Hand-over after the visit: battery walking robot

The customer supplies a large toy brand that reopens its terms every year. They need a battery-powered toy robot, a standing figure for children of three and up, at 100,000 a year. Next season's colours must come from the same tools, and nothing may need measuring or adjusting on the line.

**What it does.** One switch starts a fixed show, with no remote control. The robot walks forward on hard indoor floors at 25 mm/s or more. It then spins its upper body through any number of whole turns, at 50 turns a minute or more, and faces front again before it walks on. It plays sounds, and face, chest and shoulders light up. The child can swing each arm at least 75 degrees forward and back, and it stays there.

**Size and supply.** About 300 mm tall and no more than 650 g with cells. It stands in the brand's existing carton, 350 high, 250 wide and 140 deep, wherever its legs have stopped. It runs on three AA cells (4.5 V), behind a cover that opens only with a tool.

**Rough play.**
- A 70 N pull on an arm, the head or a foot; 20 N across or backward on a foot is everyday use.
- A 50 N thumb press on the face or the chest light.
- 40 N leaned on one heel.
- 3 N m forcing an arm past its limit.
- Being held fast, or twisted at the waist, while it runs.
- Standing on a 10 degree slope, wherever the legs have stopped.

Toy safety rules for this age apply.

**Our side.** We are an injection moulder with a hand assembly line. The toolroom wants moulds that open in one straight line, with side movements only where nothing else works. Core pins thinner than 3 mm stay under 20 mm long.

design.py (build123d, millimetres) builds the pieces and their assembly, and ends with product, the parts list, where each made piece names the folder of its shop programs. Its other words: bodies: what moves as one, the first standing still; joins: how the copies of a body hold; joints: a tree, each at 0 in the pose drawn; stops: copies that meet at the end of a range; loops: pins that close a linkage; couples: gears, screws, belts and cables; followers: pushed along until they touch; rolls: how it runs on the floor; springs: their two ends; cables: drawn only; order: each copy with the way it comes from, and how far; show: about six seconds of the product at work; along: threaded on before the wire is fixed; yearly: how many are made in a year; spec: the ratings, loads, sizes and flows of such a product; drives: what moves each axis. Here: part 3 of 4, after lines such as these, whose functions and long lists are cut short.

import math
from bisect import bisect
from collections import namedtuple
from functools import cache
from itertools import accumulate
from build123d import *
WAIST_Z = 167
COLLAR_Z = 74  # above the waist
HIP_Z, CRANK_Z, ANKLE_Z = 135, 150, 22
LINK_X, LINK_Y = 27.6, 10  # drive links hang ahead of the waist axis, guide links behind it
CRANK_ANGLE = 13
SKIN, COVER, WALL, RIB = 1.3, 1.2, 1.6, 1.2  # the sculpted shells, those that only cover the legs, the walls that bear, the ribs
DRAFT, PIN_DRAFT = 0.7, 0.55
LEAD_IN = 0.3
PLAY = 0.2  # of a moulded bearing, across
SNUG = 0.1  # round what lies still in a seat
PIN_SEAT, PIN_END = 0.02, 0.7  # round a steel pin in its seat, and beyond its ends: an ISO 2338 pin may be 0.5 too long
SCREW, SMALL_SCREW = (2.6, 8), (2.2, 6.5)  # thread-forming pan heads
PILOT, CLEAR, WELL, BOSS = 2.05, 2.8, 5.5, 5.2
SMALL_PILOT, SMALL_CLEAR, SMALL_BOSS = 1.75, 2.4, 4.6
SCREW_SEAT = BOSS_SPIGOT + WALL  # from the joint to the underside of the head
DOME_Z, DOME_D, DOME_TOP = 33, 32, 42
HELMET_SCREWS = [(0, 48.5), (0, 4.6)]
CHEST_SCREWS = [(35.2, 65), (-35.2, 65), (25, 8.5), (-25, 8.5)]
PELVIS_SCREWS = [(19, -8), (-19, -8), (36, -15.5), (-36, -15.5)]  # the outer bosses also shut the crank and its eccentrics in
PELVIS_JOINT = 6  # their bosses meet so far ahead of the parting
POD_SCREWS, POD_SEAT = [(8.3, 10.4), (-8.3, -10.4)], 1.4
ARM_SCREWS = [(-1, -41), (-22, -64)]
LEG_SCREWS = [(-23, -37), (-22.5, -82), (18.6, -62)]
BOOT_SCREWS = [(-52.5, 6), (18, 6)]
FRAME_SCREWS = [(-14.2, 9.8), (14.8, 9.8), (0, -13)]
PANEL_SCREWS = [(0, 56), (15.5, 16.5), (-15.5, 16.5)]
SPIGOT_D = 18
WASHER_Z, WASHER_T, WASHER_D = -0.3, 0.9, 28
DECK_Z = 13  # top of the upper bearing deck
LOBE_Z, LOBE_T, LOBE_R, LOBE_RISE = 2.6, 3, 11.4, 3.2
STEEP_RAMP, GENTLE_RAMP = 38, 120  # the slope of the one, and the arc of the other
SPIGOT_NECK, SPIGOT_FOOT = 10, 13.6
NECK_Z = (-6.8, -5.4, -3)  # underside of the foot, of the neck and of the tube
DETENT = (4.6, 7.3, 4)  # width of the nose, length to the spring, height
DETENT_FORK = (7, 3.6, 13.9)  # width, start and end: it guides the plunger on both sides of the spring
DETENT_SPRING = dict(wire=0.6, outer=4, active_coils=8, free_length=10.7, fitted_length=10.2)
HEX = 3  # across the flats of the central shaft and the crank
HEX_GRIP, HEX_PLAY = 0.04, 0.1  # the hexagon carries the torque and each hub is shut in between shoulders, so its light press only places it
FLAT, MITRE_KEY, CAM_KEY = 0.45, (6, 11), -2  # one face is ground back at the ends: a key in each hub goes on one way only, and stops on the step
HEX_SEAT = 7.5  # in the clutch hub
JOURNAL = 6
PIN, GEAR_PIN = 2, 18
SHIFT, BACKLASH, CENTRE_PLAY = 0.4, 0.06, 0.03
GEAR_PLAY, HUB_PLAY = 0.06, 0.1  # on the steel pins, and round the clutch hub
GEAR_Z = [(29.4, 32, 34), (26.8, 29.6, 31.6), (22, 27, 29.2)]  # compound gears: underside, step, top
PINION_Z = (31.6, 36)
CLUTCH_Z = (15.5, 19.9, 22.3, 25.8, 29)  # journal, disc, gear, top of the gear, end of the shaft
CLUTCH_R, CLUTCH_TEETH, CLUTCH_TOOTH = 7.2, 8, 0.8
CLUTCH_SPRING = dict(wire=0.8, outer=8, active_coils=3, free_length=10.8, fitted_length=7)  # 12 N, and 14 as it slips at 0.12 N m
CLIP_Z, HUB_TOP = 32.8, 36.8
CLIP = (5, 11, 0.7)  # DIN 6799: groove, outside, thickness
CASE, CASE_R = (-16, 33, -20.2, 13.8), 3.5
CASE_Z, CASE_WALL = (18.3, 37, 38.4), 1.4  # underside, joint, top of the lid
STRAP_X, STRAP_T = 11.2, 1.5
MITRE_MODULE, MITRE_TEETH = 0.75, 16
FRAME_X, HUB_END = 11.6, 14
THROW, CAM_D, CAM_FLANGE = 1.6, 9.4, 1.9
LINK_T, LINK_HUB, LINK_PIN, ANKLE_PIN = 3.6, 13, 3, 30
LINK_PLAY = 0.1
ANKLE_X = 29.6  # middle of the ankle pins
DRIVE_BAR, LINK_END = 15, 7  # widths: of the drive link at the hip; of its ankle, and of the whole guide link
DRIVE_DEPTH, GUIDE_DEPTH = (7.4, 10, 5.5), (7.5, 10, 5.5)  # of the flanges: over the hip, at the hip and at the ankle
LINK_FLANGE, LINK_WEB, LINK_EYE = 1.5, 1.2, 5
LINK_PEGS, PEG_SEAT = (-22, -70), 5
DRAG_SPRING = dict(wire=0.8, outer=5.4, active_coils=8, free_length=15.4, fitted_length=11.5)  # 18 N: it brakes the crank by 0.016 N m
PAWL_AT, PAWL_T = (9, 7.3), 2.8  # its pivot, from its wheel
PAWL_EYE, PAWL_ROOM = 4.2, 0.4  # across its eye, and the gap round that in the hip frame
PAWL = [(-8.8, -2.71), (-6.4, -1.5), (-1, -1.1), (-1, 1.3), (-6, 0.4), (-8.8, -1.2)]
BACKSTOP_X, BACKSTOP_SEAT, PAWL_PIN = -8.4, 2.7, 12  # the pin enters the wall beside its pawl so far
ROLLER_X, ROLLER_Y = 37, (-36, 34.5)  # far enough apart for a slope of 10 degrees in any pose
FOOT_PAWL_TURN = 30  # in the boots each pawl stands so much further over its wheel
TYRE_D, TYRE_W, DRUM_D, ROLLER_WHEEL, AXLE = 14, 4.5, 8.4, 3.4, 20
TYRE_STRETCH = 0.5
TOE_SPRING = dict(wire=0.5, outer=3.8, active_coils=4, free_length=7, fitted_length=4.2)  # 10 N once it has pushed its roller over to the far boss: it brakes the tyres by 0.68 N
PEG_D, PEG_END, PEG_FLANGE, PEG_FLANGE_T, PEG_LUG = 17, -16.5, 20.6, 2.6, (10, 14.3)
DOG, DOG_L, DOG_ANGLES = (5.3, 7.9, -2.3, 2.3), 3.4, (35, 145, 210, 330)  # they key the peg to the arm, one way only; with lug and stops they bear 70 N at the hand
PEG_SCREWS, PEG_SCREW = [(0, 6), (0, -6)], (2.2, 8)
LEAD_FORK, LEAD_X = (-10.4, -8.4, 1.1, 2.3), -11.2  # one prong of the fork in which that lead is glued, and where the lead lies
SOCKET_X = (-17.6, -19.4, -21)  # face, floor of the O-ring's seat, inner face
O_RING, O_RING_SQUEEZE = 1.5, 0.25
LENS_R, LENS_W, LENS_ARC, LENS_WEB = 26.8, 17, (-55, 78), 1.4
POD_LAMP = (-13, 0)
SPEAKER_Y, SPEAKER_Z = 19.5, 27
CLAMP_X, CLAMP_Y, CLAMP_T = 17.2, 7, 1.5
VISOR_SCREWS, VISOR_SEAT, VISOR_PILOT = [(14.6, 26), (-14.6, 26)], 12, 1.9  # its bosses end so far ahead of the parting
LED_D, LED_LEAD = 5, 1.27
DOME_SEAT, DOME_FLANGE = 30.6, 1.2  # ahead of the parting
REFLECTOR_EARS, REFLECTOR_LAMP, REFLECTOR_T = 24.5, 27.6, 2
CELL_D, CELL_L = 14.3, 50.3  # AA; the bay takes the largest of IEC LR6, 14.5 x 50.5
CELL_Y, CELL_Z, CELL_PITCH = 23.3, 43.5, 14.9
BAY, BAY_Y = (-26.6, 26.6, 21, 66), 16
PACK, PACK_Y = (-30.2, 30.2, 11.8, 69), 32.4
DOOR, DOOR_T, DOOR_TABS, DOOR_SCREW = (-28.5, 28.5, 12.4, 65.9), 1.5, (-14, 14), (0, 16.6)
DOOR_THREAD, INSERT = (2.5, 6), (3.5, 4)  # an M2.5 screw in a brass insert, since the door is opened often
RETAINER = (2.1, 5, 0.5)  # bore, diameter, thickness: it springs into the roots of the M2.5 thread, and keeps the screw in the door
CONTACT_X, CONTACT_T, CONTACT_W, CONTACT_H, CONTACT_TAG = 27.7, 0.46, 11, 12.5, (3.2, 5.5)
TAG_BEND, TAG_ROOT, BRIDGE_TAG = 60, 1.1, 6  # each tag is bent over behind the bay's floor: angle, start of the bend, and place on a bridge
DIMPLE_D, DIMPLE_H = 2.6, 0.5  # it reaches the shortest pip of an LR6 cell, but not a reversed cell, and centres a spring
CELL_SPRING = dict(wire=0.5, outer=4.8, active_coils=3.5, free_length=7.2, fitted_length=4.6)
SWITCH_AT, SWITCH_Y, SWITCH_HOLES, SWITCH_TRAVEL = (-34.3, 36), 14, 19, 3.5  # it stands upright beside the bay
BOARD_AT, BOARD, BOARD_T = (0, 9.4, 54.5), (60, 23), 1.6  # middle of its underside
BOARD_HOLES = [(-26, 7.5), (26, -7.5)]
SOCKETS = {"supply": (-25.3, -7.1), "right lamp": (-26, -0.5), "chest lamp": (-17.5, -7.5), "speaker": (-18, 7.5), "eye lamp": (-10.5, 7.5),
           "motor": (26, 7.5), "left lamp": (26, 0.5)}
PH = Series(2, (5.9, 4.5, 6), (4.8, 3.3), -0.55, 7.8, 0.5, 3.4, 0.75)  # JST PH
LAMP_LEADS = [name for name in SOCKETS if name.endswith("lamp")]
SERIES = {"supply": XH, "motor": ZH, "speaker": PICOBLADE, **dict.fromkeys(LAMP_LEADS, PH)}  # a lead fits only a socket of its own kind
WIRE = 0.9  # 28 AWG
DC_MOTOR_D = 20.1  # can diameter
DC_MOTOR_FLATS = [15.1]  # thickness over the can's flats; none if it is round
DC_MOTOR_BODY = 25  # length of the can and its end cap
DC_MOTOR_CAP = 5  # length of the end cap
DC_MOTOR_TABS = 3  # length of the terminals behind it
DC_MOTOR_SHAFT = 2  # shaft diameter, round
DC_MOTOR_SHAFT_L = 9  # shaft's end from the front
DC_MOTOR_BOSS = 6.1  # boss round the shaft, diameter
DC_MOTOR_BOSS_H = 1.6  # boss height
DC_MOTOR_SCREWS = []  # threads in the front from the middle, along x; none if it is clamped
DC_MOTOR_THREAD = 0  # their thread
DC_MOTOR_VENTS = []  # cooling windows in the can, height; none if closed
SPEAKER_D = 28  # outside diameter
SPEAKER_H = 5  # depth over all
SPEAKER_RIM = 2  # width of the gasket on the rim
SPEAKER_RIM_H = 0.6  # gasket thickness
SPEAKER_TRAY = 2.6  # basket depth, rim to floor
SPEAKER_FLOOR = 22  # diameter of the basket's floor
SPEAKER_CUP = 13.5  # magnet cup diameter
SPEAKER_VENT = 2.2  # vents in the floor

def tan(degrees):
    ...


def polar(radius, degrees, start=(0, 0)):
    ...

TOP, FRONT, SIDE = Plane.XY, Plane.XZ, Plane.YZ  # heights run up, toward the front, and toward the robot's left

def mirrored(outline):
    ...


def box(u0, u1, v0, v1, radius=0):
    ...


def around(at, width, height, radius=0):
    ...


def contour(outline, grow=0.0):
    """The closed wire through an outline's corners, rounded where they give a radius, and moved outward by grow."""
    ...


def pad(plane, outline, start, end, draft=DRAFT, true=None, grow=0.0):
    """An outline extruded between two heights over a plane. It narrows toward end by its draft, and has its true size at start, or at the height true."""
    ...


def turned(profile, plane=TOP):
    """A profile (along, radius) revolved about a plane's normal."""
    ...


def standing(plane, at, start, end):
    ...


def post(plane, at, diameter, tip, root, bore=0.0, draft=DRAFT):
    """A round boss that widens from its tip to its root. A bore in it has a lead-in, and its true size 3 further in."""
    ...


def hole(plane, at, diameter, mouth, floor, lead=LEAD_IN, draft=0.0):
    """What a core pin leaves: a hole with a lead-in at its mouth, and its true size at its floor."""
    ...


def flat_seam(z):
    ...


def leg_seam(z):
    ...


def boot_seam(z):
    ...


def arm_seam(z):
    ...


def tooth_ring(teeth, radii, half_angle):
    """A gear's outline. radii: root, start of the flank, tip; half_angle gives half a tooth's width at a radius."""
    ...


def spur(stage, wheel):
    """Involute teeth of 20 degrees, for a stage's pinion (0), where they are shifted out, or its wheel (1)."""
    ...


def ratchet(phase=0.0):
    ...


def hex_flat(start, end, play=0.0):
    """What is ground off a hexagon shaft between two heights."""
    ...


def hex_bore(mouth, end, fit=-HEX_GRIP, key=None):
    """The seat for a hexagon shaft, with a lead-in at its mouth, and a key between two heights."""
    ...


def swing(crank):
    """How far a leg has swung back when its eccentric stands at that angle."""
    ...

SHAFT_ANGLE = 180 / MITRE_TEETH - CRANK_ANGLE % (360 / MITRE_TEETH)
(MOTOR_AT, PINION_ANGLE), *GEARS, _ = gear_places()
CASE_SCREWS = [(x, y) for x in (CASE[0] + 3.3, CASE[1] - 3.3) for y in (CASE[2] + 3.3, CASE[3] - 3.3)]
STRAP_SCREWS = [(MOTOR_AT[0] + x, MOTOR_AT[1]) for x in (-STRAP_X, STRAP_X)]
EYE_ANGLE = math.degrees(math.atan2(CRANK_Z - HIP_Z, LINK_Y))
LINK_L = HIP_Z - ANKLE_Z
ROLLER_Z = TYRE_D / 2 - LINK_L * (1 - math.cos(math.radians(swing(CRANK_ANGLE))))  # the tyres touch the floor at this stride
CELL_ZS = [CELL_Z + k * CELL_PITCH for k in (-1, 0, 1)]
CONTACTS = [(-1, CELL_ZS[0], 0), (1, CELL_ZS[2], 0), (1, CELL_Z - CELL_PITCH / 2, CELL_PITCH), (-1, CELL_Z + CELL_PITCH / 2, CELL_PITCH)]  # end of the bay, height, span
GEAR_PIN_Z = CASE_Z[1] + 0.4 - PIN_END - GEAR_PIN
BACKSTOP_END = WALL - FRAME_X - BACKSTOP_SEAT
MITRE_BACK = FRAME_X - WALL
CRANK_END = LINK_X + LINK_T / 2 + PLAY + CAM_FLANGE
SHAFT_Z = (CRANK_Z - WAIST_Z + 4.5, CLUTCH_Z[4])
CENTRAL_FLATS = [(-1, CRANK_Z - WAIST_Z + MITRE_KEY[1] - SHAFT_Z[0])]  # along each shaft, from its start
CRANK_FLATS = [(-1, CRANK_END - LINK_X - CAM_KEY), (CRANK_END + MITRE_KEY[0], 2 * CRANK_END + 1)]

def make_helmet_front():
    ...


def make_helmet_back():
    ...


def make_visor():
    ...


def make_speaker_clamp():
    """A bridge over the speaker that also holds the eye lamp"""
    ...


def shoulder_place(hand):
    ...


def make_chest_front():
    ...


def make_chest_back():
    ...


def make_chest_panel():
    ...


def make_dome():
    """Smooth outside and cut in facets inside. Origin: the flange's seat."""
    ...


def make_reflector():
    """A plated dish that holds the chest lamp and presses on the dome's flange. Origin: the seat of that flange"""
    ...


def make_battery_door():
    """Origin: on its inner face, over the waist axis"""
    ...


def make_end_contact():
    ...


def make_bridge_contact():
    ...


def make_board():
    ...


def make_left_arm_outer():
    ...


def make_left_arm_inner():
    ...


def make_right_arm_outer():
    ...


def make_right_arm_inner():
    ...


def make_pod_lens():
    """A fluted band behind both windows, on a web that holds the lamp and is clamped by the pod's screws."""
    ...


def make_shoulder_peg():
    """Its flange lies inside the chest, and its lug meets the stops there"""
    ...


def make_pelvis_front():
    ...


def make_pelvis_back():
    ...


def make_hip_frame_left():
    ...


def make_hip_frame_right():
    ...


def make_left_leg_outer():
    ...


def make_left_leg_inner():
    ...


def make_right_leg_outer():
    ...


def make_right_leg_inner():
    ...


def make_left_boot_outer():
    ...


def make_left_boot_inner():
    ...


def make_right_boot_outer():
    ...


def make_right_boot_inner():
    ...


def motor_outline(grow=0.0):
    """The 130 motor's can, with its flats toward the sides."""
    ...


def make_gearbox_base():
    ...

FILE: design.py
def make_gearbox_lid():
    _, joint, top = CASE_Z
    with BuildPart() as lid:
        add(pad(TOP, box(*CASE, CASE_R), joint, top, 0))
        inside = box(CASE[0] + CASE_WALL + SNUG, CASE[1] - CASE_WALL - SNUG, CASE[2] + CASE_WALL + SNUG, CASE[3] - CASE_WALL - SNUG)
        for a, b in zip(inside, inside[1:] + inside[:1]):  # four tongues locate it in the base
            middle, along = (Vector(*a) + Vector(*b)) / 2, (Vector(*b) - Vector(*a)).normalized()
            at = middle + Vector(-along.Y, along.X) * 0.6
            add(pad(TOP, around((at.X, at.Y), 1.2 + 10 * abs(along.X), 1.2 + 10 * abs(along.Y)), joint + 0.2, joint - 1.5, 4, true=joint))
        with BuildSketch(TOP.offset(top)):
            with Locations(MOTOR_AT):
                add(motor_outline(1.45))
        extrude(amount=7, taper=DRAFT)
        add([post(TOP, at, BOSS, top + DC_MOTOR_BODY, joint + 0.5) for at in STRAP_SCREWS])
        with BuildSketch(TOP.offset(top)):
            with Locations(MOTOR_AT):
                add(motor_outline(0.05))
        extrude(amount=8, taper=-DRAFT, mode=Mode.SUBTRACT)
        add(post(TOP, (0, 0), JOURNAL + 2.8, CLIP_Z + CLIP[2] + PLAY, joint + 0.5))
        add([post(TOP, at, PIN + 2.2, high + SNUG, joint + 0.5) for (at, _), (_, _, high) in zip(GEARS, GEAR_Z)])
        add([hole(TOP, at, PIN + PIN_SEAT, high + SNUG, GEAR_PIN_Z + GEAR_PIN + PIN_END) for (at, _), (_, _, high) in zip(GEARS, GEAR_Z)], mode=Mode.SUBTRACT)
        add(hole(TOP, (0, 0), JOURNAL - PLAY + HUB_PLAY, CLIP_Z + CLIP[2] + PLAY, joint), mode=Mode.SUBTRACT)
        add(hole(TOP, MOTOR_AT, DC_MOTOR_BOSS + PIN_SEAT, top, joint - 1), mode=Mode.SUBTRACT)
        add([hole(TOP, at, SMALL_CLEAR, top, joint - 1, 0) for at in CASE_SCREWS], mode=Mode.SUBTRACT)
        add([hole(TOP, at, SMALL_PILOT - 0.05, top + DC_MOTOR_BODY, top + DC_MOTOR_BODY - 6.5, draft=PIN_DRAFT) for at in STRAP_SCREWS], mode=Mode.SUBTRACT)
        add([post(TOP, at, 2.4, top + DC_MOTOR_BODY - 8, joint - 0.1) for at in STRAP_SCREWS], mode=Mode.SUBTRACT)
    return lid.part


def make_motor_strap():
    with BuildPart() as strap:
        with BuildSketch():
            SlotCenterToCenter(2 * STRAP_X, 6)
            Circle(DC_MOTOR_BOSS / 2 + 1.7)
            Circle((DC_MOTOR_BOSS + PLAY) / 2, mode=Mode.SUBTRACT)
            with GridLocations(2 * STRAP_X, 1, 2, 1):
                Circle(SMALL_CLEAR / 2, mode=Mode.SUBTRACT)
        extrude(amount=STRAP_T)
    return strap.part


def make_motor_pinion():
    with BuildPart() as pinion:
        extrude(spur(0, 0), PINION_Z[1] - PINION_Z[0], dir=(0, 0, 1))
        add(hole(TOP, (0, 0), PIN - 0.06, PINION_Z[1] - PINION_Z[0], -1, 0.15), mode=Mode.SUBTRACT)
    return pinion.part


def compound_gear(k):
    """The wheel of stage k over the pinion of the next. Origin: the step between them."""
    under, step, top = GEAR_Z[k]
    with BuildPart() as gear:
        extrude(spur(k, 1), top - step, dir=(0, 0, 1))
        extrude(spur(k + 1, 0), step - under, dir=(0, 0, -1))
        add(hole(TOP, (0, 0), PIN + GEAR_PLAY, under - step, 5, 0.2), mode=Mode.SUBTRACT)
    return gear.part


def make_first_gear():
    return compound_gear(0)


def make_second_gear():
    return compound_gear(1)


def make_third_gear():
    return compound_gear(2)


def clutch_teeth(grow):
    ridge = [(-CLUTCH_TOOTH - 0.2, -0.2), (CLUTCH_TOOTH + 0.2, -0.2), (0.15, CLUTCH_TOOTH - 0.15), (-0.15, CLUTCH_TOOTH - 0.15)]
    return [pad(SIDE.rotated((0, 0, 360 * k / CLUTCH_TEETH)), ridge, JOURNAL / 2 + 1.2 - 3 * grow, CLUTCH_R - 0.4 + 3 * grow, 0, grow=grow) for k in range(CLUTCH_TEETH)]


def make_clutch_gear():
    """It is free on the hub's sleeve, and rides up out of the ridges at too much torque. Origin: its underside."""
    width = CLUTCH_Z[3] - CLUTCH_Z[2]
    with BuildPart() as gear:
        extrude(spur(3, 1), width, dir=(0, 0, 1))
        add(turned([(width + 1, 4.7), (width - 1.3, 4.9), (width - 1.3, 8.2), (width + 1, 8.4)]), mode=Mode.SUBTRACT)
        add(clutch_teeth(0.03), mode=Mode.SUBTRACT)
        add(hole(TOP, (0, 0), JOURNAL + HUB_PLAY, 0, width + 1), mode=Mode.SUBTRACT)
    return gear.part


def make_clutch_hub():
    """A clip in its groove holds the spring; both its ends are journals. Origin: the face of its disc."""
    low, disc, _, _, socket, clip, top = (z - CLUTCH_Z[2] for z in (*CLUTCH_Z, CLIP_Z, HUB_TOP))
    r, slim, land = JOURNAL / 2, (JOURNAL - PLAY) / 2, clip + CLIP[2]
    groove = [(clip - SNUG, slim), (clip - SNUG, CLIP[0] / 2), (land, CLIP[0] / 2), (land, slim)]
    with BuildPart() as hub:
        add(turned([(low, 0), (low, r - LEAD_IN), (low + LEAD_IN, r - 0.05), (disc, r), (disc, CLUTCH_R), (0, CLUTCH_R), (0, r), *groove, (top - LEAD_IN, slim), (top, slim - LEAD_IN), (top, 0)]))
        add(clutch_teeth(0))
        add(hole(TOP, (0, 0), HEX + 0.6, low, socket - HEX_SEAT, 0.2, PIN_DRAFT), mode=Mode.SUBTRACT)
        add(hex_bore(socket - HEX_SEAT, socket), mode=Mode.SUBTRACT)
        add(hole(TOP, (0, 0), 2, top, socket + WALL, 0, PIN_DRAFT), mode=Mode.SUBTRACT)
    return hub.part


def hex_shaft(length, flats):
    with BuildPart() as shaft:
        with BuildSketch():
            RegularPolygon(HEX / 2, 6, major_radius=False)
        extrude(amount=length)
        add(turned([(0, 0), (0, HEX / 2), (1, HEX / 2 + 1), (length - 1, HEX / 2 + 1), (length, HEX / 2), (length, 0)]), mode=Mode.INTERSECT)
        add([hex_flat(*flat) for flat in flats], mode=Mode.SUBTRACT)
    return shaft.part


def make_central_shaft():
    return hex_shaft(SHAFT_Z[1] - SHAFT_Z[0], CENTRAL_FLATS)


def make_crank_shaft():
    return hex_shaft(2 * CRANK_END, CRANK_FLATS)


def make_waist_spigot():
    """The chest turns on its tube. Its flange is a cam with one lobe, whose steep ramp the detent meets when the chest faces front."""
    foot, neck, tube = NECK_Z
    r, top, nose = SPIGOT_D / 2, DECK_Z + 0.6, DETENT[0] / 2
    touch, way = Vector(polar(nose + 0.02, 90 - STEEP_RAMP, (0, -LOBE_R - nose))), Vector(polar(1, -STEEP_RAMP))
    start, crest = (touch + way * (math.sqrt(touch.dot(way) ** 2 + radius ** 2 - touch.length ** 2) - touch.dot(way)) for radius in (LOBE_R, LOBE_R + LOBE_RISE))
    angle = math.degrees(math.atan2(crest.Y, crest.X))
    with BuildPart() as spigot:
        with BuildSketch(TOP.offset(LOBE_Z)) as cam:
            with BuildLine():
                Line(start, crest)
                gentle = ThreePointArc(crest, polar(LOBE_R + LOBE_RISE / 2, angle + GENTLE_RAMP / 2), polar(LOBE_R, angle + GENTLE_RAMP))
                ThreePointArc(gentle @ 1, (0, LOBE_R), start)
            make_face()
            fillet(cam.vertices().sort_by_distance(crest)[0], 0.8)
        extrude(amount=LOBE_T)
        add(turned([(tube, 0), (tube, r - 0.4), (tube + LEAD_IN, r - 0.07), (LOBE_Z + 1, r), (top - LEAD_IN, r - 0.1), (top, r - 0.4), (top, 0)]))
        add(pad(TOP, around((0, 0), SPIGOT_NECK, SPIGOT_NECK), tube + 0.5, neck - 0.5, 0))
        add(pad(TOP, around((0, 0), SPIGOT_NECK + 1, SPIGOT_FOOT, 1), neck, foot, 0))
        add(post(TOP, (0, 0), SPIGOT_D - 3.6, tube + WALL, top + 1), mode=Mode.SUBTRACT)
        add(hole(TOP, (0, 0), JOURNAL + PLAY, foot, 0), mode=Mode.SUBTRACT)
    return spigot.part


def make_thrust_washer():
    with BuildPart() as washer:
        with BuildSketch():
            Circle(WASHER_D / 2)
            Circle((SPIGOT_D + PLAY) / 2, mode=Mode.SUBTRACT)
        extrude(amount=WASHER_T)
    return washer.part


def make_detent():
    """A round-nosed plunger. Origin: the middle of its tip."""
    (wide, long, high), (fork, start, end), gap = DETENT, DETENT_FORK, DETENT_SPRING["outer"] / 2 + PLAY
    half = [(wide / 2, -wide / 2), (wide / 2, -start), (fork / 2, -start - 0.4), (fork / 2, LEAD_IN - end), (fork / 2 - LEAD_IN, -end), (gap + LEAD_IN, -end), (gap, LEAD_IN - end), (gap, -long)]
    with BuildPart() as detent:
        with BuildSketch():
            with Locations((0, -wide / 2)):
                Circle(wide / 2)
            add(Face(contour(mirrored(half)[::-1] + half[::-1])))
        extrude(amount=high / 2, both=True)
    return detent.part


# ================================================================ crank, links and rollers: each about its own axis
def make_mitre_gear():
    """Spherical involute teeth. Origin: the apex of the pitch cone."""
    pitch, r = MITRE_MODULE * MITRE_TEETH / 2, JOURNAL / 2
    base, depth = math.asin(math.sin(math.pi / 4) * math.cos(math.radians(20))), MITRE_MODULE / (pitch * math.sqrt(2))

    def involute(cone):
        return math.acos(min(math.cos(cone) / math.cos(base), 1)) / math.sin(base) - math.acos(min(math.tan(base) / math.tan(cone), 1))

    def teeth(z):
        radii = [z * math.tan(cone) for cone in (math.pi / 4 - 1.25 * depth, base, math.pi / 4 + depth)]
        ring = tooth_ring(MITRE_TEETH, radii, lambda at: math.degrees(math.pi / 2 / MITRE_TEETH - BACKLASH / 2 / pitch + involute(math.pi / 4) - involute(math.atan(at / z))))
        return TOP.offset(z) * ring.outer_wire()

    with BuildPart() as gear:
        add(turned([(4.5, 0), (4.5, 3.4), (3.3, 4.6), (5.2, 2 * pitch - 5.2), (6.9, 2 * pitch - 6.9), (MITRE_BACK, r + 1), (MITRE_BACK, r),
                    (HUB_END - LEAD_IN, r - 0.05), (HUB_END, r - LEAD_IN), (HUB_END, 0)]))
        add(Solid.make_loft([teeth(3), teeth(HUB_END + 1)], ruled=True), mode=Mode.INTERSECT)
        add([*hex_bore(HUB_END, 3.5, key=MITRE_KEY), hole(TOP, (0, 0), HEX - 0.2, 4.5, 5.5, 0.55)], mode=Mode.SUBTRACT)
    return gear.part


def make_backstop_wheel():
    """It slides on the crank, and the drag spring presses its collar on the frame. Origin: the middle of its teeth."""
    collar, end, r = -MITRE_BACK - BACKSTOP_X, 2 * PLAY - HUB_END - BACKSTOP_X, JOURNAL / 2
    with BuildPart() as wheel:
        extrude(ratchet(-CRANK_ANGLE), PAWL_T / 2, both=True)
        add(turned([(0, 0), (0, r + 1), (collar, r + 1), (collar, r), (end + LEAD_IN, r - 0.05), (end, r - LEAD_IN), (end, 0)]))
        add(hex_bore(PAWL_T / 2, end - 1, HEX_PLAY), mode=Mode.SUBTRACT)
    return wheel.part


def make_eccentric():
    """Its sleeve is the crank's outer journal, and its flange keeps the leg on the hip. Origin: the middle of the cam's width.
    The key lies square to the throw, so the two can only go on opposed; the left one stops on the mitre gear, and the right one on the shaft's step."""
    half, start, grip, r = LINK_T / 2 + PLAY, HUB_END - LINK_X, 4.5, (JOURNAL - 0.1) / 2
    end = half + CAM_FLANGE
    cam = [(-half, 0), (-half, CAM_D / 2 - LEAD_IN), (LEAD_IN - half, CAM_D / 2), (half, CAM_D / 2), (half, CAM_D / 2 + 1.1), (end, CAM_D / 2 + 1.1), (end, 0)]
    with BuildPart() as eccentric:
        add(turned([(start, 0), (start, r - LEAD_IN), (start + LEAD_IN, r), (0, r - start * tan(PIN_DRAFT)), (0, 0)]))
        add(turned(cam, standing(TOP, (THROW, 0), 0, 1)))
        add(hole(TOP, (0, 0), HEX + 0.6, start, -grip, 0.2, PIN_DRAFT), mode=Mode.SUBTRACT)
        add(hex_bore(-grip, end + 1, key=(CAM_KEY, end + 2)), mode=Mode.SUBTRACT)
    return eccentric.part


def link(outline, depths):
    """A bar whose flange runs all round its outline, with a hub at hip and ankle. Origin: the hip."""
    ends, (eye, deep, shallow) = [(0, 0), (0, -LINK_L)], depths
    edge = [(28, LINK_T / 2 + 0.3), (17, eye / 2), (10, eye / 2), (2, deep / 2), (-LINK_L - 5, shallow / 2)]
    r, end = (LINK_PIN + LINK_PLAY) / 2, LINK_HUB / 2
    bore = [(-end - 0.2, 0), (-end - 0.2, r + LEAD_IN + 0.2), (LEAD_IN - end, r), (end - LEAD_IN, r), (end + 0.2, r + LEAD_IN + 0.2), (end + 0.2, 0)]
    with BuildPart() as bar:
        for way in (1, -1):
            add(pad(TOP, outline, 0, way * deep, PIN_DRAFT))
            add(pad(TOP, outline, way * LINK_WEB / 2, way * (deep + 1), -PIN_DRAFT, grow=-LINK_FLANGE), mode=Mode.SUBTRACT)
        add(pad(SIDE, edge + [(u, -v) for u, v in edge[::-1]], -40, 40, 0), mode=Mode.INTERSECT)
        add([post(TOP, at, LINK_PIN + 3.4, way * LINK_HUB / 2, 0) for at in ends for way in (1, -1)])
        add([turned(bore, standing(TOP, at, 0, 1)) for at in ends], mode=Mode.SUBTRACT)
    return bar.part

def make_drive_link():
    """Its slotted eye rides on the eccentric, and four pegs carry the leg's shells."""
    end, travel, wide = LINK_END / 2, THROW + 0.3, (CAM_D + PLAY) / 2 + LINK_EYE
    eye = Pos(LINK_Y, CRANK_Z - HIP_Z) * Rot(0, 0, EYE_ANGLE)
    low, rear, front = ((eye * Pos(u, v)).position for u, v in ((-travel - 3, -wide), (travel + wide, -wide), (travel + wide, wide)))
    outline = [(-end, -LINK_L - end, 3), (end, -LINK_L - end, 3), (DRIVE_BAR - end, 0, 15), (low.X, low.Y, 30), (rear.X, rear.Y, wide), (front.X, front.Y, wide),
               (-end, front.Y - (front.X + end) * tan(EYE_ANGLE), 15)]
    r, tip = LINK_PIN / 2, PEG_SEAT + 3
    peg = [(0, 0), (0, r + 0.9), (PEG_SEAT, r + 0.83), (PEG_SEAT, r), (tip - LEAD_IN, r), (tip, r - LEAD_IN), (tip, 0)]
    with BuildPart() as bar:
        add(link(outline, DRIVE_DEPTH))
        with BuildSketch():
            add(Face(contour(outline, -LINK_FLANGE / 2)))
            split(bisect_by=FRONT.offset(1), keep=Keep.BOTTOM)  # the web is solid from the hip to the eye
            Circle(LINK_PIN / 2 + 0.5, mode=Mode.SUBTRACT)
        extrude(amount=LINK_T / 2, both=True)
        with BuildSketch():
            with Locations(eye):
                SlotCenterToCenter(2 * travel, CAM_D + PLAY)
        extrude(amount=LINK_T, both=True, mode=Mode.SUBTRACT)
        chamfer([edge for edge in bar.edges(Select.LAST) if abs(abs(edge.center().Z) - LINK_T / 2) < 0.01], LEAD_IN)
        add([turned(peg, standing(TOP, (0, z), 0, way)) for z in LINK_PEGS for way in (1, -1)])
    return bar.part


def make_guide_link():
    return link(around((0, -LINK_L / 2), LINK_END, LINK_L + LINK_END, 3), GUIDE_DEPTH)


def make_hip_pin():
    with BuildPart() as pin:
        Cylinder(LINK_PIN / 2, 2 * LINK_X + LINK_HUB)
        chamfer(pin.edges().filter_by(GeomType.CIRCLE), 0.2)
    return pin.part


def make_roller():
    end, r = ROLLER_WHEEL / 2 + TYRE_W, DRUM_D / 2
    with BuildPart() as roller:
        extrude(ratchet(), ROLLER_WHEEL / 2, both=True)
        add(turned([(-end, 0), (-end, r - 0.4), (0.4 - end, r - 0.06), (0, r + 0.02), (end - 0.4, r - 0.06), (end, r - 0.4), (end, 0)]))
        add([hole(TOP, (0, 0), PIN + 0.15, way * end, 0, draft=PIN_DRAFT) for way in (1, -1)], mode=Mode.SUBTRACT)
        # the toe spring's seat is narrower than the boot's boss, which so keeps a heel roller in place too
        add(hole(TOP, (0, 0), TOE_SPRING["outer"] + 2 * PLAY, end, end + PLAY - TOE_SPRING["fitted_length"], 0, PIN_DRAFT), mode=Mode.SUBTRACT)
    return roller.part


def make_tyre():
    """It is stretched over the roller's drum."""
    bore, half = (DRUM_D - TYRE_STRETCH) / 2, TYRE_W / 2
    with BuildPart() as tyre:
        add(turned([(-half, bore), (-half, TYRE_D / 2 - 0.08, 0.8), (0, TYRE_D / 2), (half, TYRE_D / 2 - 0.08, 0.8), (half, bore)]))
    return tyre.part


def make_pawl():
    with BuildPart() as pawl:
        with BuildSketch():
            add(Face(contour(PAWL)))
            Circle(PAWL_EYE / 2)
            Circle((PIN + PLAY) / 2, mode=Mode.SUBTRACT)
        extrude(amount=PAWL_T / 2, both=True)
    return pawl.part


def coil(spring):
    with BuildPart() as tube:
        with BuildSketch():
            Circle(spring["outer"] / 2)
            Circle(spring["outer"] / 2 - spring["wire"], mode=Mode.SUBTRACT)
        extrude(amount=spring["fitted_length"])
    return tube.part


def make_clutch_spring():
    return coil(CLUTCH_SPRING)


def make_detent_spring():
    return coil(DETENT_SPRING)


def make_drag_spring():
    return coil(DRAG_SPRING)


def make_toe_spring():
    return coil(TOE_SPRING)


def make_cell_spring():
    return coil(CELL_SPRING)


# ================================================================ bought parts
def revolved(profile):
    with BuildPart() as part:
        add(turned(profile))
    return part.part


def make_screw(d, length):
    """A pan head for plastics, without its thread and cross recess"""
    return revolved([(-length, 0), (-length, 0.1 * d), (0.8 * d - length, d / 2), (0, d / 2), (0, 0.95 * d), (0.48 * d, 0.95 * d), (0.83 * d, 0.64 * d), (0.83 * d, 0)])


def make_pin(d, length):
    return revolved([(0, 0), (0, 0.4 * d), (0.1 * d, d / 2), (length - 0.1 * d, d / 2), (length, 0.4 * d), (length, 0)])


def make_cell():
    r = CELL_D / 2
    return revolved([(0, 0), (0, r - 0.4), (0.5, r), (CELL_L - 1.7, r), (CELL_L - 1.2, r - 0.4), (CELL_L - 1.2, 2.55), (CELL_L, 2.55), (CELL_L, 0)])


def make_led():
    with BuildPart() as led:
        add(turned([(0, 0), (0, 2.9), (1, 2.9), (1, LED_D / 2), (6.1, LED_D / 2), (6.1, 0)]))
        with Locations((0, 0, 6.1)):
            Sphere(LED_D / 2)
        with Locations((-LED_LEAD, 0, -2), (LED_LEAD, 0, -2)):
            Box(0.5, 0.5, 4)
    return led.part


def make_o_ring():
    with BuildPart() as ring:
        Torus((PEG_D + O_RING) / 2, O_RING / 2)
    return ring.part


def dc_motor_helper(width, top, length):
    with BuildSketch(Plane.XY.offset(top)) as outline:
        Circle(width / 2)
        for flats in DC_MOTOR_FLATS:
            Rectangle(width + 1, flats + width - DC_MOTOR_D, mode=Mode.INTERSECT)
    return extrude(outline.sketch, -length)


def make_dc_motor_motor():
    top = Align.CENTER, Align.CENTER, Align.MAX
    with BuildPart() as motor:
        add(dc_motor_helper(DC_MOTOR_D, 0, DC_MOTOR_BODY - DC_MOTOR_CAP))
        fillet(motor.faces().sort_by(Axis.Z)[-1].edges(), 0.9)  # the can is drawn from sheet
        add(dc_motor_helper(DC_MOTOR_D - 1, DC_MOTOR_CAP - DC_MOTOR_BODY, DC_MOTOR_CAP))  # plastic end cap
        Cylinder(DC_MOTOR_BOSS / 2, DC_MOTOR_BOSS_H, align=(Align.CENTER, Align.CENTER, Align.MIN))
        Cylinder(DC_MOTOR_SHAFT / 2 + 0.02, 2 * DC_MOTOR_BOSS_H + 2, mode=Mode.SUBTRACT)
        with Locations((0, 0, -DC_MOTOR_BODY)):
            Cylinder(DC_MOTOR_BOSS / 2, DC_MOTOR_TABS / 2, align=top)  # rear bearing
        with Locations((-DC_MOTOR_D * 0.33, 0, -DC_MOTOR_BODY), (DC_MOTOR_D * 0.33, 0, -DC_MOTOR_BODY)):
            Box(0.4, DC_MOTOR_D * 0.1, DC_MOTOR_TABS, align=top)  # terminals
        for x in DC_MOTOR_SCREWS:
            with Locations((x, 0, 0)):
                Cylinder(DC_MOTOR_THREAD / 2, 6, mode=Mode.SUBTRACT)
        for high in DC_MOTOR_VENTS:
            with Locations((0, DC_MOTOR_D / 2, -high), (0, -DC_MOTOR_D / 2, -high)):
                Box(DC_MOTOR_D * 0.35, 4, high, mode=Mode.SUBTRACT)
    return motor.part


def make_dc_motor_shaft():
    with BuildPart() as shaft:
        with Locations((0, 0, -DC_MOTOR_BOSS_H - 0.9)):
            Cylinder(DC_MOTOR_SHAFT / 2, DC_MOTOR_SHAFT_L + DC_MOTOR_BOSS_H + 0.9, align=(Align.CENTER, Align.CENTER, Align.MIN))
        chamfer(shaft.edges().group_by(Axis.Z)[-1], 0.2)
    return shaft.part


def make_speaker_basket():
    a, b, g = SPEAKER_D / 2 - SPEAKER_RIM - 0.8, SPEAKER_FLOOR / 2, -SPEAKER_RIM_H
    with BuildPart() as basket:
        with BuildSketch(Plane.XZ):  # 0.5 mm sheet, pressed to a tray with a flat rim
            with BuildLine():
                Polyline((0, -SPEAKER_TRAY), (b, -SPEAKER_TRAY), (a, g), (SPEAKER_D / 2, g), (SPEAKER_D / 2, g - 0.5), (a + 0.5, g - 0.5), (b + 0.4, -SPEAKER_TRAY - 0.5), (0, -SPEAKER_TRAY - 0.5), close=True)
            make_face()
        revolve(axis=Axis.Z)
        with PolarLocations((SPEAKER_CUP + SPEAKER_FLOOR) / 4, 6):
            Cylinder(SPEAKER_VENT / 2, 100, mode=Mode.SUBTRACT)
        with Locations((0, 0, -SPEAKER_H)):
            Cylinder(SPEAKER_CUP / 2, SPEAKER_H - SPEAKER_TRAY, align=(Align.CENTER, Align.CENTER, Align.MIN))  # the magnet in its cup
        fillet(basket.edges().group_by(Axis.Z)[0], 0.5)
    return basket.part


def make_speaker_cone():
    a, g, c = SPEAKER_D / 2 - SPEAKER_RIM, -SPEAKER_RIM_H, SPEAKER_CUP * 0.36
    roll, low = 0.07 * SPEAKER_D, -SPEAKER_TRAY + 0.6
    with BuildPart() as cone:
        with BuildSketch(Plane.XZ):  # rim, roll, cone and dome: one curve drawn twice, 0.25 mm apart
            with BuildLine():
                for up in (0, 0.25):
                    Line((a - 0.02, g + up), (a - 0.8, g + up))
                    ThreePointArc((a - 0.8, g + up), (a - 0.8 - roll / 2, g + up + 0.1 * roll), (a - 0.8 - roll, g + up))
                    Line((a - 0.8 - roll, g + up), (c, low + up))
                    ThreePointArc((c, low + up), (c / 2, low + up + 0.19 * c), (0, low + up + 0.25 * c))
                Line((a - 0.02, g), (a - 0.02, g + 0.25))
                Line((0, low + 0.25 * c), (0, low + 0.25 * c + 0.25))
            make_face()
        revolve(axis=Axis.Z)
    return cone.part


def make_speaker_gasket():
    with BuildPart() as gasket:
        Cylinder(SPEAKER_D / 2, SPEAKER_RIM_H, align=(Align.CENTER, Align.CENTER, Align.MAX))
        Cylinder(SPEAKER_D / 2 - SPEAKER_RIM, SPEAKER_RIM_H, align=(Align.CENTER, Align.CENTER, Align.MAX), mode=Mode.SUBTRACT)
    return gasket.part


def make_speaker_terminals():
    wide = (SPEAKER_FLOOR - SPEAKER_CUP) / 2 - 0.6
    with BuildPart() as terminals:
        with Locations((0, -(SPEAKER_FLOOR + SPEAKER_CUP) / 4, -SPEAKER_TRAY - 0.5)):
            Box(SPEAKER_CUP * 0.38, wide, 0.6, align=(Align.CENTER, Align.CENTER, Align.MAX))
        with Locations((-SPEAKER_CUP * 0.1, -(SPEAKER_FLOOR + SPEAKER_CUP) / 4, -SPEAKER_TRAY - 1.1), (SPEAKER_CUP * 0.1, -(SPEAKER_FLOOR + SPEAKER_CUP) / 4, -SPEAKER_TRAY - 1.1)):
            Cylinder(min(wide, SPEAKER_CUP * 0.2) * 0.4, 0.2, align=(Align.CENTER, Align.CENTER, Align.MAX))  # solder
    return terminals.part


def make_retainer():
    bore, diameter, thickness = RETAINER
    return revolved([(0, bore / 2), (0, diameter / 2), (thickness, diameter / 2), (thickness, bore / 2)])


def make_clip():
    groove, outside, thickness = CLIP
    with BuildPart() as clip:
        with BuildSketch():
            Circle(outside / 2)
            Circle(groove / 2, mode=Mode.SUBTRACT)
            Rectangle(outside, 0.82 * groove, align=(Align.MIN, Align.CENTER), mode=Mode.SUBTRACT)
        extrude(amount=thickness)
    return clip.part


def make_insert():
    outside, length = INSERT
    return revolved([(-length, DOOR_THREAD[0] / 2), (-length, outside / 2), (0, outside / 2), (0, DOOR_THREAD[0] / 2)])


def make_door_screw():
    d, length = DOOR_THREAD
    return revolved([(-length, 0), (-length, d / 2 - 0.3), (0.3 - length, d / 2), (0, d / 2), (0, d), (0.94, d), (2.1, 0.58 * d), (2.1, 0)])


def make_capacitor():
    """A ceramic disc that lies over the motor, with its leads bent down to the terminals."""
    reach = DC_MOTOR_D * 0.33
    with BuildPart() as capacitor:
        add(turned([(0.2, 0), (0.2, 2.2, 0.8), (2.2, 2.2, 0.8), (2.2, 0)]))
        with Locations((0, 0, 1.2)):
            Box(0.5, 2 * reach + 0.5, 0.5)
        with Locations((0, 0, 0.6)), GridLocations(1, 2 * reach, 1, 2):
            Box(0.5, 0.5, 1.2)
    return capacitor.part


def make_switch_body():
    """Its plate's face lies on z = 0."""
    with BuildPart() as switch:
        with BuildSketch():
            RectangleRounded(SWITCH_HOLES + 4.4, 7, 1.5)
            with GridLocations(SWITCH_HOLES, 1, 2, 1):
                Circle(SMALL_CLEAR / 2, mode=Mode.SUBTRACT)
        extrude(amount=-0.5)
        with Locations((0, 0, -3.75)):
            Box(14, 7, 6.5)
        Box(SWITCH_TRAVEL + 3, 3.2, 3, mode=Mode.SUBTRACT)
        with Locations((0, 0, -8.4)), GridLocations(4.5, 1, 3, 1):
            Box(0.5, 1.8, 3)
    return switch.part


def make_switch_lever():
    with BuildPart() as lever:
        with Locations((-SWITCH_TRAVEL / 2, 0, 3.3)):
            Box(3, 3, 9.4)
    return lever.part


def make_socket(series):
    (wide, deep, high), middle = series.body, (0, series.middle)
    with BuildPart() as socket:
        add(pad(TOP, around(middle, wide, deep), 0, high, 0))
        add(pad(TOP, around(middle, *series.mouth), 1.5, high + 1, 0), mode=Mode.SUBTRACT)
        add(pad(TOP, box(-0.6, 0.6, 0, deep), 2, high + 1, 0), mode=Mode.SUBTRACT)  # the slot for the plug's key
        with Locations((0, 0, -series.tail)), GridLocations(series.pitch, 1, 2, 1):
            Box(series.pin, series.pin, series.tail + 0.4, align=(Align.CENTER, Align.CENTER, Align.MIN))
    return socket.part


def make_plug(series):
    (wide, deep, high), middle = series.body, (0, series.middle)
    with BuildPart() as plug:
        add(pad(TOP, around(middle, series.mouth[0] + 0.04, series.mouth[1]), 1.5, high + 0.5, 0))
        add(pad(TOP, box(-0.5, 0.5, 0, series.middle + deep / 2), 2.5, high + 0.5, 0))  # the key
        add(pad(TOP, around(middle, wide - 0.1, deep), high + 0.1, series.top, 0))
    return plug.part


# ================================================================ where things stand. hand: +1 is the robot's left, -1 its right
HANDS = {1: "left", -1: "right"}
WAIST, HEAD, CRANK = Pos(0, 0, WAIST_Z), Pos(0, 0, WAIST_Z + COLLAR_Z), Pos(0, 0, CRANK_Z)
TO_FRONT, TO_BACK = FRONT.location, Rot(0, 0, 180) * FRONT.location
TO_SIDE = {1: SIDE.location, -1: Rot(0, 0, 180) * SIDE.location}
SWING = {1: swing(CRANK_ANGLE), -1: swing(CRANK_ANGLE + 180)}
ARM = {hand: WAIST * shoulder_place(hand) for hand in HANDS}
LEG = {hand: Pos(0, -LINK_Y, HIP_Z) * Rot(SWING[hand], 0, 0) * Pos(0, LINK_Y, 0) for hand in HANDS}
FOOT = {hand: Pos(0, *polar(LINK_L, SWING[hand] - 90, (0, LINK_L))) for hand in HANDS}
SHAFT = WAIST * Rot(0, 0, SHAFT_ANGLE)
TURNED_CRANK = CRANK * SIDE.location * Rot(0, 0, CRANK_ANGLE)
MOTOR_SEAT = WAIST * Pos(*MOTOR_AT, CASE_Z[2])
MOTOR = MOTOR_SEAT * Rot(0, 0, 90) * Rot(180, 0, 0)
GEAR = [WAIST * Pos(*at, step) * Rot(0, 0, angle) for (at, angle), (_, step, _) in zip(GEARS, GEAR_Z)]
SPIGOT = WAIST * Rot(0, 0, 180)
DETENT_PLACE = SPIGOT * Pos(0, -LOBE_R, LOBE_Z + DETENT[2] / 2)
DOME = WAIST * Pos(0, -DOME_SEAT, DOME_Z) * TO_FRONT
PCB = WAIST * Pos(*BOARD_AT) * TO_FRONT
SWITCH = WAIST * Pos(SWITCH_AT[0], SWITCH_Y, SWITCH_AT[1]) * TO_BACK * Rot(0, 0, 90)
SPEAKER = HEAD * Pos(0, SPEAKER_Y, SPEAKER_Z) * TO_BACK
CONTACT = [WAIST * Pos(end * (CONTACT_X + CONTACT_T), BAY_Y, z) * Rot(0, -90 * end, 0) for end, z, _ in CONTACTS]
CELL = [WAIST * Pos(way * (CONTACT_X - DIMPLE_H - CELL_L), CELL_Y, z) * TO_SIDE[way] for way, z in zip((-1, 1, -1), CELL_ZS)]
SOCKET = {name: PCB * Pos(*at, BOARD_T) for name, at in SOCKETS.items()}
LAMP = {"eye lamp": HEAD * Pos(0, CLAMP_Y + 1, SPEAKER_Z) * TO_FRONT, "chest lamp": DOME * Pos(0, 0, REFLECTOR_LAMP - DOME_SEAT - 1),
        **{f"{name} lamp": ARM[hand] * Pos(-3 * hand, *POD_LAMP) * TO_SIDE[hand] * Rot(0, 0, 90) for hand, name in HANDS.items()}}
ROLLER = [FOOT[hand] * Pos(hand * ROLLER_X, y, ROLLER_Z) * SIDE.location * Rot(0, 0, FOOT_PAWL_TURN) for hand in HANDS for y in ROLLER_Y]
BACKSTOP = CRANK * Pos(BACKSTOP_X, *PAWL_AT) * SIDE.location
FOOT_PAWL = [place * Pos(*PAWL_AT) for place in ROLLER]


def from_behind(frame, places, y):
    return [frame * Pos(x, y, z) * TO_BACK for x, z in places]


def from_inside(frames, places, joint, seat=SCREW_SEAT):
    return [frames[hand] * Pos(hand * (joint(z) - seat), y, z) * TO_SIDE[-hand] for hand in frames for y, z in places]


if __name__ == "__main__":
    screw, small_screw, short_screw, peg_screw = make_screw(*SCREW), make_screw(*SMALL_SCREW), make_screw(SMALL_SCREW[0], 5), make_screw(*PEG_SCREW)
    gear_pin, axle, pawl_pin, ankle_pin = make_pin(PIN, GEAR_PIN), make_pin(PIN, AXLE), make_pin(PIN, PAWL_PIN), make_pin(LINK_PIN, ANKLE_PIN)
    cell, cell_spring, led, socket, plug = make_cell(), make_cell_spring(), make_led(), make_socket(PH), make_plug(PH)
    end_contact, bridge_contact, lens, peg, o_ring = make_end_contact(), make_bridge_contact(), make_pod_lens(), make_shoulder_peg(), make_o_ring()
    mitre, eccentric, drive_link, guide_link, hip_pin = make_mitre_gear(), make_eccentric(), make_drive_link(), make_guide_link(), make_hip_pin()
    roller, toe_spring, tyre, pawl = make_roller(), make_toe_spring(), make_tyre(), make_pawl()
    assembly = Compound(children=[
        WAIST * make_pelvis_front(),  # Pelvis front-1
        WAIST * make_pelvis_back(),  # Pelvis back-1
        *[place * screw for place in from_behind(WAIST, PELVIS_SCREWS, SCREW_SEAT - PELVIS_JOINT)],  # Pelvis screw
        CRANK * make_hip_frame_left(),  # Hip frame left-1
        CRANK * make_hip_frame_right(),  # Hip frame right-1
        *[place * screw for place in from_inside({1: CRANK}, FRAME_SCREWS, flat_seam)],  # Frame screw
        SPIGOT * make_waist_spigot(),  # Waist spigot-1
        WAIST * Pos(0, 0, WASHER_Z) * make_thrust_washer(),  # Thrust washer-1
        *[Pos(0, y, HIP_Z) * SIDE.location * hip_pin for y in (-LINK_Y, LINK_Y)],  # Hip pin
        TURNED_CRANK * Pos(0, 0, -CRANK_END) * make_crank_shaft(),  # Crank shaft-1
        *[place * mitre for place in (TURNED_CRANK, CRANK * Rot(0, 0, SHAFT_ANGLE))],  # Mitre gear
        TURNED_CRANK * Pos(0, 0, BACKSTOP_X) * make_backstop_wheel(),  # Backstop wheel-1
        TURNED_CRANK * Pos(0, 0, BACKSTOP_X + PAWL_T / 2) * make_drag_spring(),  # Drag spring-1
        *[TURNED_CRANK * Rot(0, turn, 0) * Pos(0, 0, LINK_X) * eccentric for turn in (0, 180)],  # Eccentric
        CRANK * Pos(BACKSTOP_END, *PAWL_AT) * SIDE.location * pawl_pin,  # Backstop pin-1
        *[place * pawl for place in (*FOOT_PAWL, BACKSTOP)],  # Pawl
        *[Pos(hand * LINK_X, -LINK_Y, HIP_Z) * Rot(SWING[hand], 0, 0) * SIDE.location * drive_link for hand in HANDS],  # Drive link
        *[Pos(hand * LINK_X, LINK_Y, HIP_Z) * Rot(SWING[hand], 0, 0) * SIDE.location * guide_link for hand in HANDS],  # Guide link
        LEG[1] * make_left_leg_outer(),  # Left leg outer-1
        LEG[1] * make_left_leg_inner(),  # Left leg inner-1
        LEG[-1] * make_right_leg_outer(),  # Right leg outer-1
        LEG[-1] * make_right_leg_inner(),  # Right leg inner-1
        *[place * screw for place in from_inside(LEG, LEG_SCREWS, leg_seam)],  # Leg screw
        FOOT[1] * make_left_boot_outer(),  # Left boot outer-1
        FOOT[1] * make_left_boot_inner(),  # Left boot inner-1
        FOOT[-1] * make_right_boot_outer(),  # Right boot outer-1
        FOOT[-1] * make_right_boot_inner(),  # Right boot inner-1
        *[place * screw for place in from_inside(FOOT, BOOT_SCREWS, boot_seam)],  # Boot screw
        *[FOOT[hand] * Pos(hand * ANKLE_X - ANKLE_PIN / 2, y, ANKLE_Z) * SIDE.location * ankle_pin for hand in HANDS for y in (-LINK_Y, LINK_Y)],  # Ankle pin
        *[place * Pos(0, 0, -AXLE / 2) * axle for place in ROLLER],  # Axle
        *[place * Pos(0, 0, -PAWL_PIN / 2) * pawl_pin for place in FOOT_PAWL],  # Pawl pin
        *[place * roller for place in ROLLER],  # Roller
        *[place * Pos(0, 0, ROLLER_WHEEL / 2 + TYRE_W + PLAY - TOE_SPRING["fitted_length"]) * toe_spring for place in ROLLER[::2]],  # Toe spring
        *[place * Pos(0, 0, way * (ROLLER_WHEEL + TYRE_W) / 2) * tyre for place in ROLLER for way in (1, -1)],  # Tyre
        WAIST * make_gearbox_base(),  # Gearbox base-1
        WAIST * make_gearbox_lid(),  # Gearbox lid-1
        *[WAIST * Pos(*at, CASE_Z[2]) * small_screw for at in CASE_SCREWS],  # Gearbox screw
        *[WAIST * Pos(*at, GEAR_PIN_Z) * gear_pin for at, _ in GEARS],  # Gear pin
        MOTOR * make_dc_motor_motor(),  # Motor-1
        MOTOR * make_dc_motor_shaft(),  # Motor shaft-1
        WAIST * Pos(*MOTOR_AT, PINION_Z[0]) * Rot(0, 0, PINION_ANGLE) * make_motor_pinion(),  # Motor pinion-1
        MOTOR_SEAT * Pos(0, 0, DC_MOTOR_BODY) * make_motor_strap(),  # Motor strap-1
        MOTOR_SEAT * Pos(0, 0, DC_MOTOR_BODY + DC_MOTOR_TABS) * make_capacitor(),  # Motor capacitor-1
        *[WAIST * Pos(*at, CASE_Z[2] + DC_MOTOR_BODY + STRAP_T) * small_screw for at in STRAP_SCREWS],  # Strap screw
        GEAR[0] * make_first_gear(),  # First gear-1
        GEAR[1] * make_second_gear(),  # Second gear-1
        GEAR[2] * make_third_gear(),  # Third gear-1
        SHAFT * Pos(0, 0, SHAFT_Z[0]) * make_central_shaft(),  # Central shaft-1
        SHAFT * Pos(0, 0, CLUTCH_Z[2]) * make_clutch_hub(),  # Clutch hub-1
        SHAFT * Pos(0, 0, CLUTCH_Z[2]) * make_clutch_gear(),  # Clutch gear-1
        SHAFT * Pos(0, 0, CLUTCH_Z[3]) * make_clutch_spring(),  # Clutch spring-1
        SHAFT * Pos(0, 0, CLIP_Z) * make_clip(),  # Clutch clip-1
        DETENT_PLACE * make_detent(),  # Detent-1
        DETENT_PLACE * Pos(0, -DETENT[1], 0) * TO_FRONT * make_detent_spring(),  # Detent spring-1
        WAIST * make_chest_front(),  # Chest front-1
        WAIST * make_chest_back(),  # Chest back-1
        *[place * screw for place in from_behind(WAIST, CHEST_SCREWS, SCREW_SEAT)],  # Chest screw
        WAIST * make_chest_panel(),  # Chest panel-1
        DOME * make_dome(),  # Dome-1
        DOME * make_reflector(),  # Reflector-1
        *[place * small_screw for place in from_behind(WAIST, PANEL_SCREWS, REFLECTOR_T - REFLECTOR_EARS)],  # Panel screw
        *[place * end_contact for place in CONTACT[:2]],  # End contact
        *[place * bridge_contact for place in CONTACT[2:]],  # Bridge contact
        *[place * Pos(0, 0, -CELL_SPRING["fitted_length"]) * cell_spring for place in CELL],  # Cell spring
        *[place * cell for place in CELL],  # Cell
        WAIST * Pos(0, PACK_Y - DOOR_T, 0) * TO_FRONT * make_battery_door(),  # Battery door-1
        from_behind(WAIST, [DOOR_SCREW], PACK_Y)[0] * make_door_screw(),  # Door screw-1
        from_behind(WAIST, [DOOR_SCREW], PACK_Y - DOOR_T - RETAINER[2] - SNUG)[0] * make_insert(),  # Door insert-1
        from_behind(WAIST, [DOOR_SCREW], PACK_Y - DOOR_T - RETAINER[2] - SNUG)[0] * make_retainer(),  # Screw retainer-1
        SWITCH * make_switch_body(),  # Switch-1
        SWITCH * make_switch_lever(),  # Switch lever-1
        *[SWITCH * Pos(x * SWITCH_HOLES / 2, 0, -0.5) * Rot(180, 0, 0) * short_screw for x in (1, -1)],  # Switch screw
        PCB * make_board(),  # Board-1
        *[PCB * Pos(*at, BOARD_T) * small_screw for at in BOARD_HOLES],  # Board screw
        *[SOCKET[name] * socket for name in LAMP_LEADS],  # Socket
        *[SOCKET[name] * plug for name in LAMP_LEADS],  # Plug
        SOCKET["supply"] * make_socket(SERIES["supply"]),  # Supply socket-1
        SOCKET["supply"] * make_plug(SERIES["supply"]),  # Supply plug-1
        SOCKET["motor"] * make_socket(SERIES["motor"]),  # Motor socket-1
        SOCKET["motor"] * make_plug(SERIES["motor"]),  # Motor plug-1
        SOCKET["speaker"] * make_socket(SERIES["speaker"]),  # Speaker socket-1
        SOCKET["speaker"] * make_plug(SERIES["speaker"]),  # Speaker plug-1
        LAMP["eye lamp"] * led,  # Eye lamp-1
        LAMP["chest lamp"] * led,  # Chest lamp-1
        *[LAMP[f"{name} lamp"] * led for name in HANDS.values()],  # Pod lamp
        HEAD * make_helmet_front(),  # Helmet front-1
        HEAD * make_helmet_back(),  # Helmet back-1
        *[place * screw for place in from_behind(HEAD, HELMET_SCREWS, SCREW_SEAT)],  # Helmet screw
        HEAD * make_visor(),  # Visor-1
        *[place * small_screw for place in from_behind(HEAD, VISOR_SCREWS, WALL - VISOR_SEAT)],  # Visor screw
        SPEAKER * make_speaker_basket(),  # Speaker basket-1
        SPEAKER * make_speaker_cone(),  # Speaker cone-1
        SPEAKER * make_speaker_gasket(),  # Speaker gasket-1
        SPEAKER * make_speaker_terminals(),  # Speaker terminals-1
        HEAD * Pos(0, CLAMP_Y, SPEAKER_Z) * TO_FRONT * make_speaker_clamp(),  # Speaker clamp-1
        *[HEAD * Pos(x, CLAMP_Y - CLAMP_T, SPEAKER_Z) * TO_FRONT * small_screw for x in (-CLAMP_X, CLAMP_X)],  # Clamp screw
        ARM[1] * make_left_arm_outer(),  # Left arm outer-1
        ARM[1] * make_left_arm_inner(),  # Left arm inner-1
        ARM[-1] * make_right_arm_outer(),  # Right arm outer-1
        ARM[-1] * make_right_arm_inner(),  # Right arm inner-1
        *[place * screw for place in from_inside(ARM, POD_SCREWS, flat_seam, LENS_WEB / 2 + POD_SEAT)],  # Pod screw
        *[place * screw for place in from_inside(ARM, ARM_SCREWS, arm_seam)],  # Arm screw
        *[ARM[hand] * SIDE.location * lens for hand in HANDS],  # Pod lens
        *[ARM[hand] * TO_SIDE[hand] * peg for hand in HANDS],  # Shoulder peg
        *[ARM[hand] * TO_SIDE[hand] * Pos(*at, PEG_END + DOG_L) * peg_screw for hand in HANDS for at in PEG_SCREWS],  # Peg screw
        *[ARM[hand] * TO_SIDE[hand] * Pos(0, 0, SOCKET_X[1] + O_RING / 2 + SNUG) * o_ring for hand in HANDS],  # O-ring
    ])


# ================================================================ wiring, from the waist seam
def spot(place, x=0, y=0, z=0):
    return [round(v, 3) for v in (place * Pos(x, y, z)).position]


def heading(place, x=0, y=0, z=1):
    return [round(v, 4) for v in (place * Pos(x, y, z)).position - place.position]


def along(place, *points, body="chest"):
    return [(body, Vector(spot(place, *point))) for point in points]


def tangents(route):
    points = [point for _, point in route]
    return [((p - before).normalized() + (after - p).normalized()).normalized() for before, p, after in zip([2 * points[0] - points[1], *points], points, [*points[1:], 2 * points[-1] - points[-2]])]


def wire(colour, route):
    return {"d": WIRE, "finish": f"{colour} plastic", "through": [[body, [round(v, 2) for v in point], [round(v, 3) for v in way]] for (body, point), way in zip(route, tangents(route))]}


def from_plug(name, pole):
    return along(SOCKET[name], *((pole * SERIES[name].pitch / 2, 0, SERIES[name].top + z) for z in (0, 1.2)))


def twin(name, colours, route, ends):
    """Two wires side by side, from a plug to a pair of terminals. They twist evenly from the one pair to the other."""
    ways, side, sides = tangents(from_plug(name, 0) + route)[2:], Vector(1, 0, 0), []
    for way in ways:
        side = (side - way * side.dot(way)).normalized()
        sides.append(side * (WIRE / 2 + 0.15))
    ends = sorted(ends, key=lambda end: end[0][1].dot(side))
    across = ends[1][0][1] - ends[0][0][1]
    twist = math.degrees(math.atan2(across.dot(ways[-1].cross(side)), across.dot(side)))
    sides = [side.rotate(Axis((0, 0, 0), way), twist * k / len(ways)) for k, (side, way) in enumerate(zip(sides, ways), 1)]
    return [wire(colour, from_plug(name, pole) + [(body, point + pole * side) for (body, point), side in zip(route, sides)] + end) for pole, colour, end in zip((-1, 1), colours, ends)]


def pod_wires(hand):
    name, arm = f"{HANDS[hand]} lamp", f"{HANDS[hand]} arm"
    slack = [(hand * x, y, z) for x, y, z in ((26, -6, 54), (25, -12, 52), (26.3, -16.8, 49.8), (31.2, -17.2, 48), (33.6, -12.5, 48.8))]
    peg = [(hand * x, y, 0) for x, y in ((-31.2, -6), (-29.8, -1.8), (-25.6, 0), (-20, 0), (LEAD_X - 3.4, 0), (LEAD_X, -3.4))]
    leads = [along(ARM[hand], (LEAD_X * hand, LEAD_FORK[0] + 1, way * 0.6), (-7 * hand, POD_LAMP[0], way * LED_LEAD), body=arm) for way in (-1, 1)]
    return twin(name, ("green", "black"), along(WAIST, *slack) + along(ARM[hand], *peg, body=arm), leads)


TAG = (0, *polar(CONTACT_TAG[1] - TAG_ROOT - 0.3, 180 - TAG_BEND, (-TAG_ROOT - 0.4, CONTACT_T / 2)))

CABLES = [
    wire("red", along(CONTACT[0], TAG) + along(WAIST, (-22.6, 8, 28.8), (-24.6, 2.5, 30), (-29.5, -0.8, 32.6), (-33.4, 0.8, 35.2)) + along(SWITCH, (0, 0, -9.9))),
    wire("red", from_plug("supply", -1) + along(WAIST, (-27.6, -6.4, 45.9), (-31.2, -6.4, 42.9), (-33.9, -2, 41)) + along(SWITCH, (4.5, 0, -9.9))),
    wire("black", from_plug("supply", 1) + along(WAIST, (-23, -6.4, 45.5), (-19.8, -5.8, 41.8), (-16, -1, 40.8), (-11, 4.8, 41), (-4, 10.5, 41.6),
                                                 (5, 12.2, 45), (14, 12.2, 53), (20, 12, 57.6)) + along(CONTACT[1], TAG)),
    wire("orange", from_plug("motor", -1) + along(WAIST, (24.8, -4.5, 63.8), (23, -4.5, 68.3), (18.5, -0.5, 69), (13, 0.5, 67.5), (8.95, 0.5, 65.5))),
    wire("brown", from_plug("motor", 1) + along(WAIST, (26.5, -6.5, 63.5), (22, -11.5, 66.5), (14, -12.75, 66.8), (8.95, -12.75, 65.5))),
    *twin("speaker", ("white", "white"), along(WAIST, (-19.5, -6, 62.3), (-20, -11, 64), (-16, -12.5, 67), (-12.8, -8.5, 68.3), (-11.3, -1.5, 68), (-7, 3.3, 69.3),
                                               (-6, 4.7, 74), (-6.3, 5, 80), (-4, 7.5, 88), (-0.8, 10.8, 91.5)),
          [along(SPEAKER, (x, -8.9, -5.1), (x, -8.9, -3.9)) for x in (-1.35, 1.35)]),
    *twin("eye lamp", ("blue", "black"), along(WAIST, (-9.6, -4.5, 63.8), (-7, -5.5, 67.6), (-6, -4.5, 73), (-6.2, -3, 80), (-4, 3, 89), (-0.6, 9.5, 95)),
          [along(LAMP["eye lamp"], (x, -2, -3), (x, -0.25, -3)) for x in (-LED_LEAD, LED_LEAD)]),
    # The chest lamp's lead is 110 long and is stowed in a loop beside the gearbox: it is plugged in while the front half stands 80 off
    *twin("chest lamp", ("yellow", "black"), along(WAIST, (-18, -6, 47), (-20, -11, 44), (-26, -12, 38), (-34, -9, 32), (-35, -6, 24), (-28, -6, 18.5), (-21.5, -10, 21),
                                                   (-22, -17, 28), (-20, -19, 38), (-14, -19, 46), (-6, -20, 46), (-1.5, -21.9, 41)),
          [along(LAMP["chest lamp"], (x, 2.5, -3.8), (x, 0.25, -3.5)) for x in (-LED_LEAD, LED_LEAD)]),
    *pod_wires(1), *pod_wires(-1),
]

# ================================================================ the product
def copies(name, *numbers):
    return [f"{name}-{k}" for k in numbers]


def one(*names):
    return [f"{name}-1" for name in names]


def made(material, finish, *names, **more):
    return {name: {"folder": name.lower().replace(" ", "_"), "material": material, "finish": finish, **more} for name in names}


def bought(what, *names, **more):
    return {name: {"bought": what, **more} for name in names}


def hinge(name, on, moves, place, **more):
    return {"name": name, "type": "hinge", "on": on, "moves": moves, "at": spot(place), "axis": heading(place), **more}


def put(names, way=None, travel=30):
    return {"put": names, "from": way, "travel": travel} if way else {"put": names}
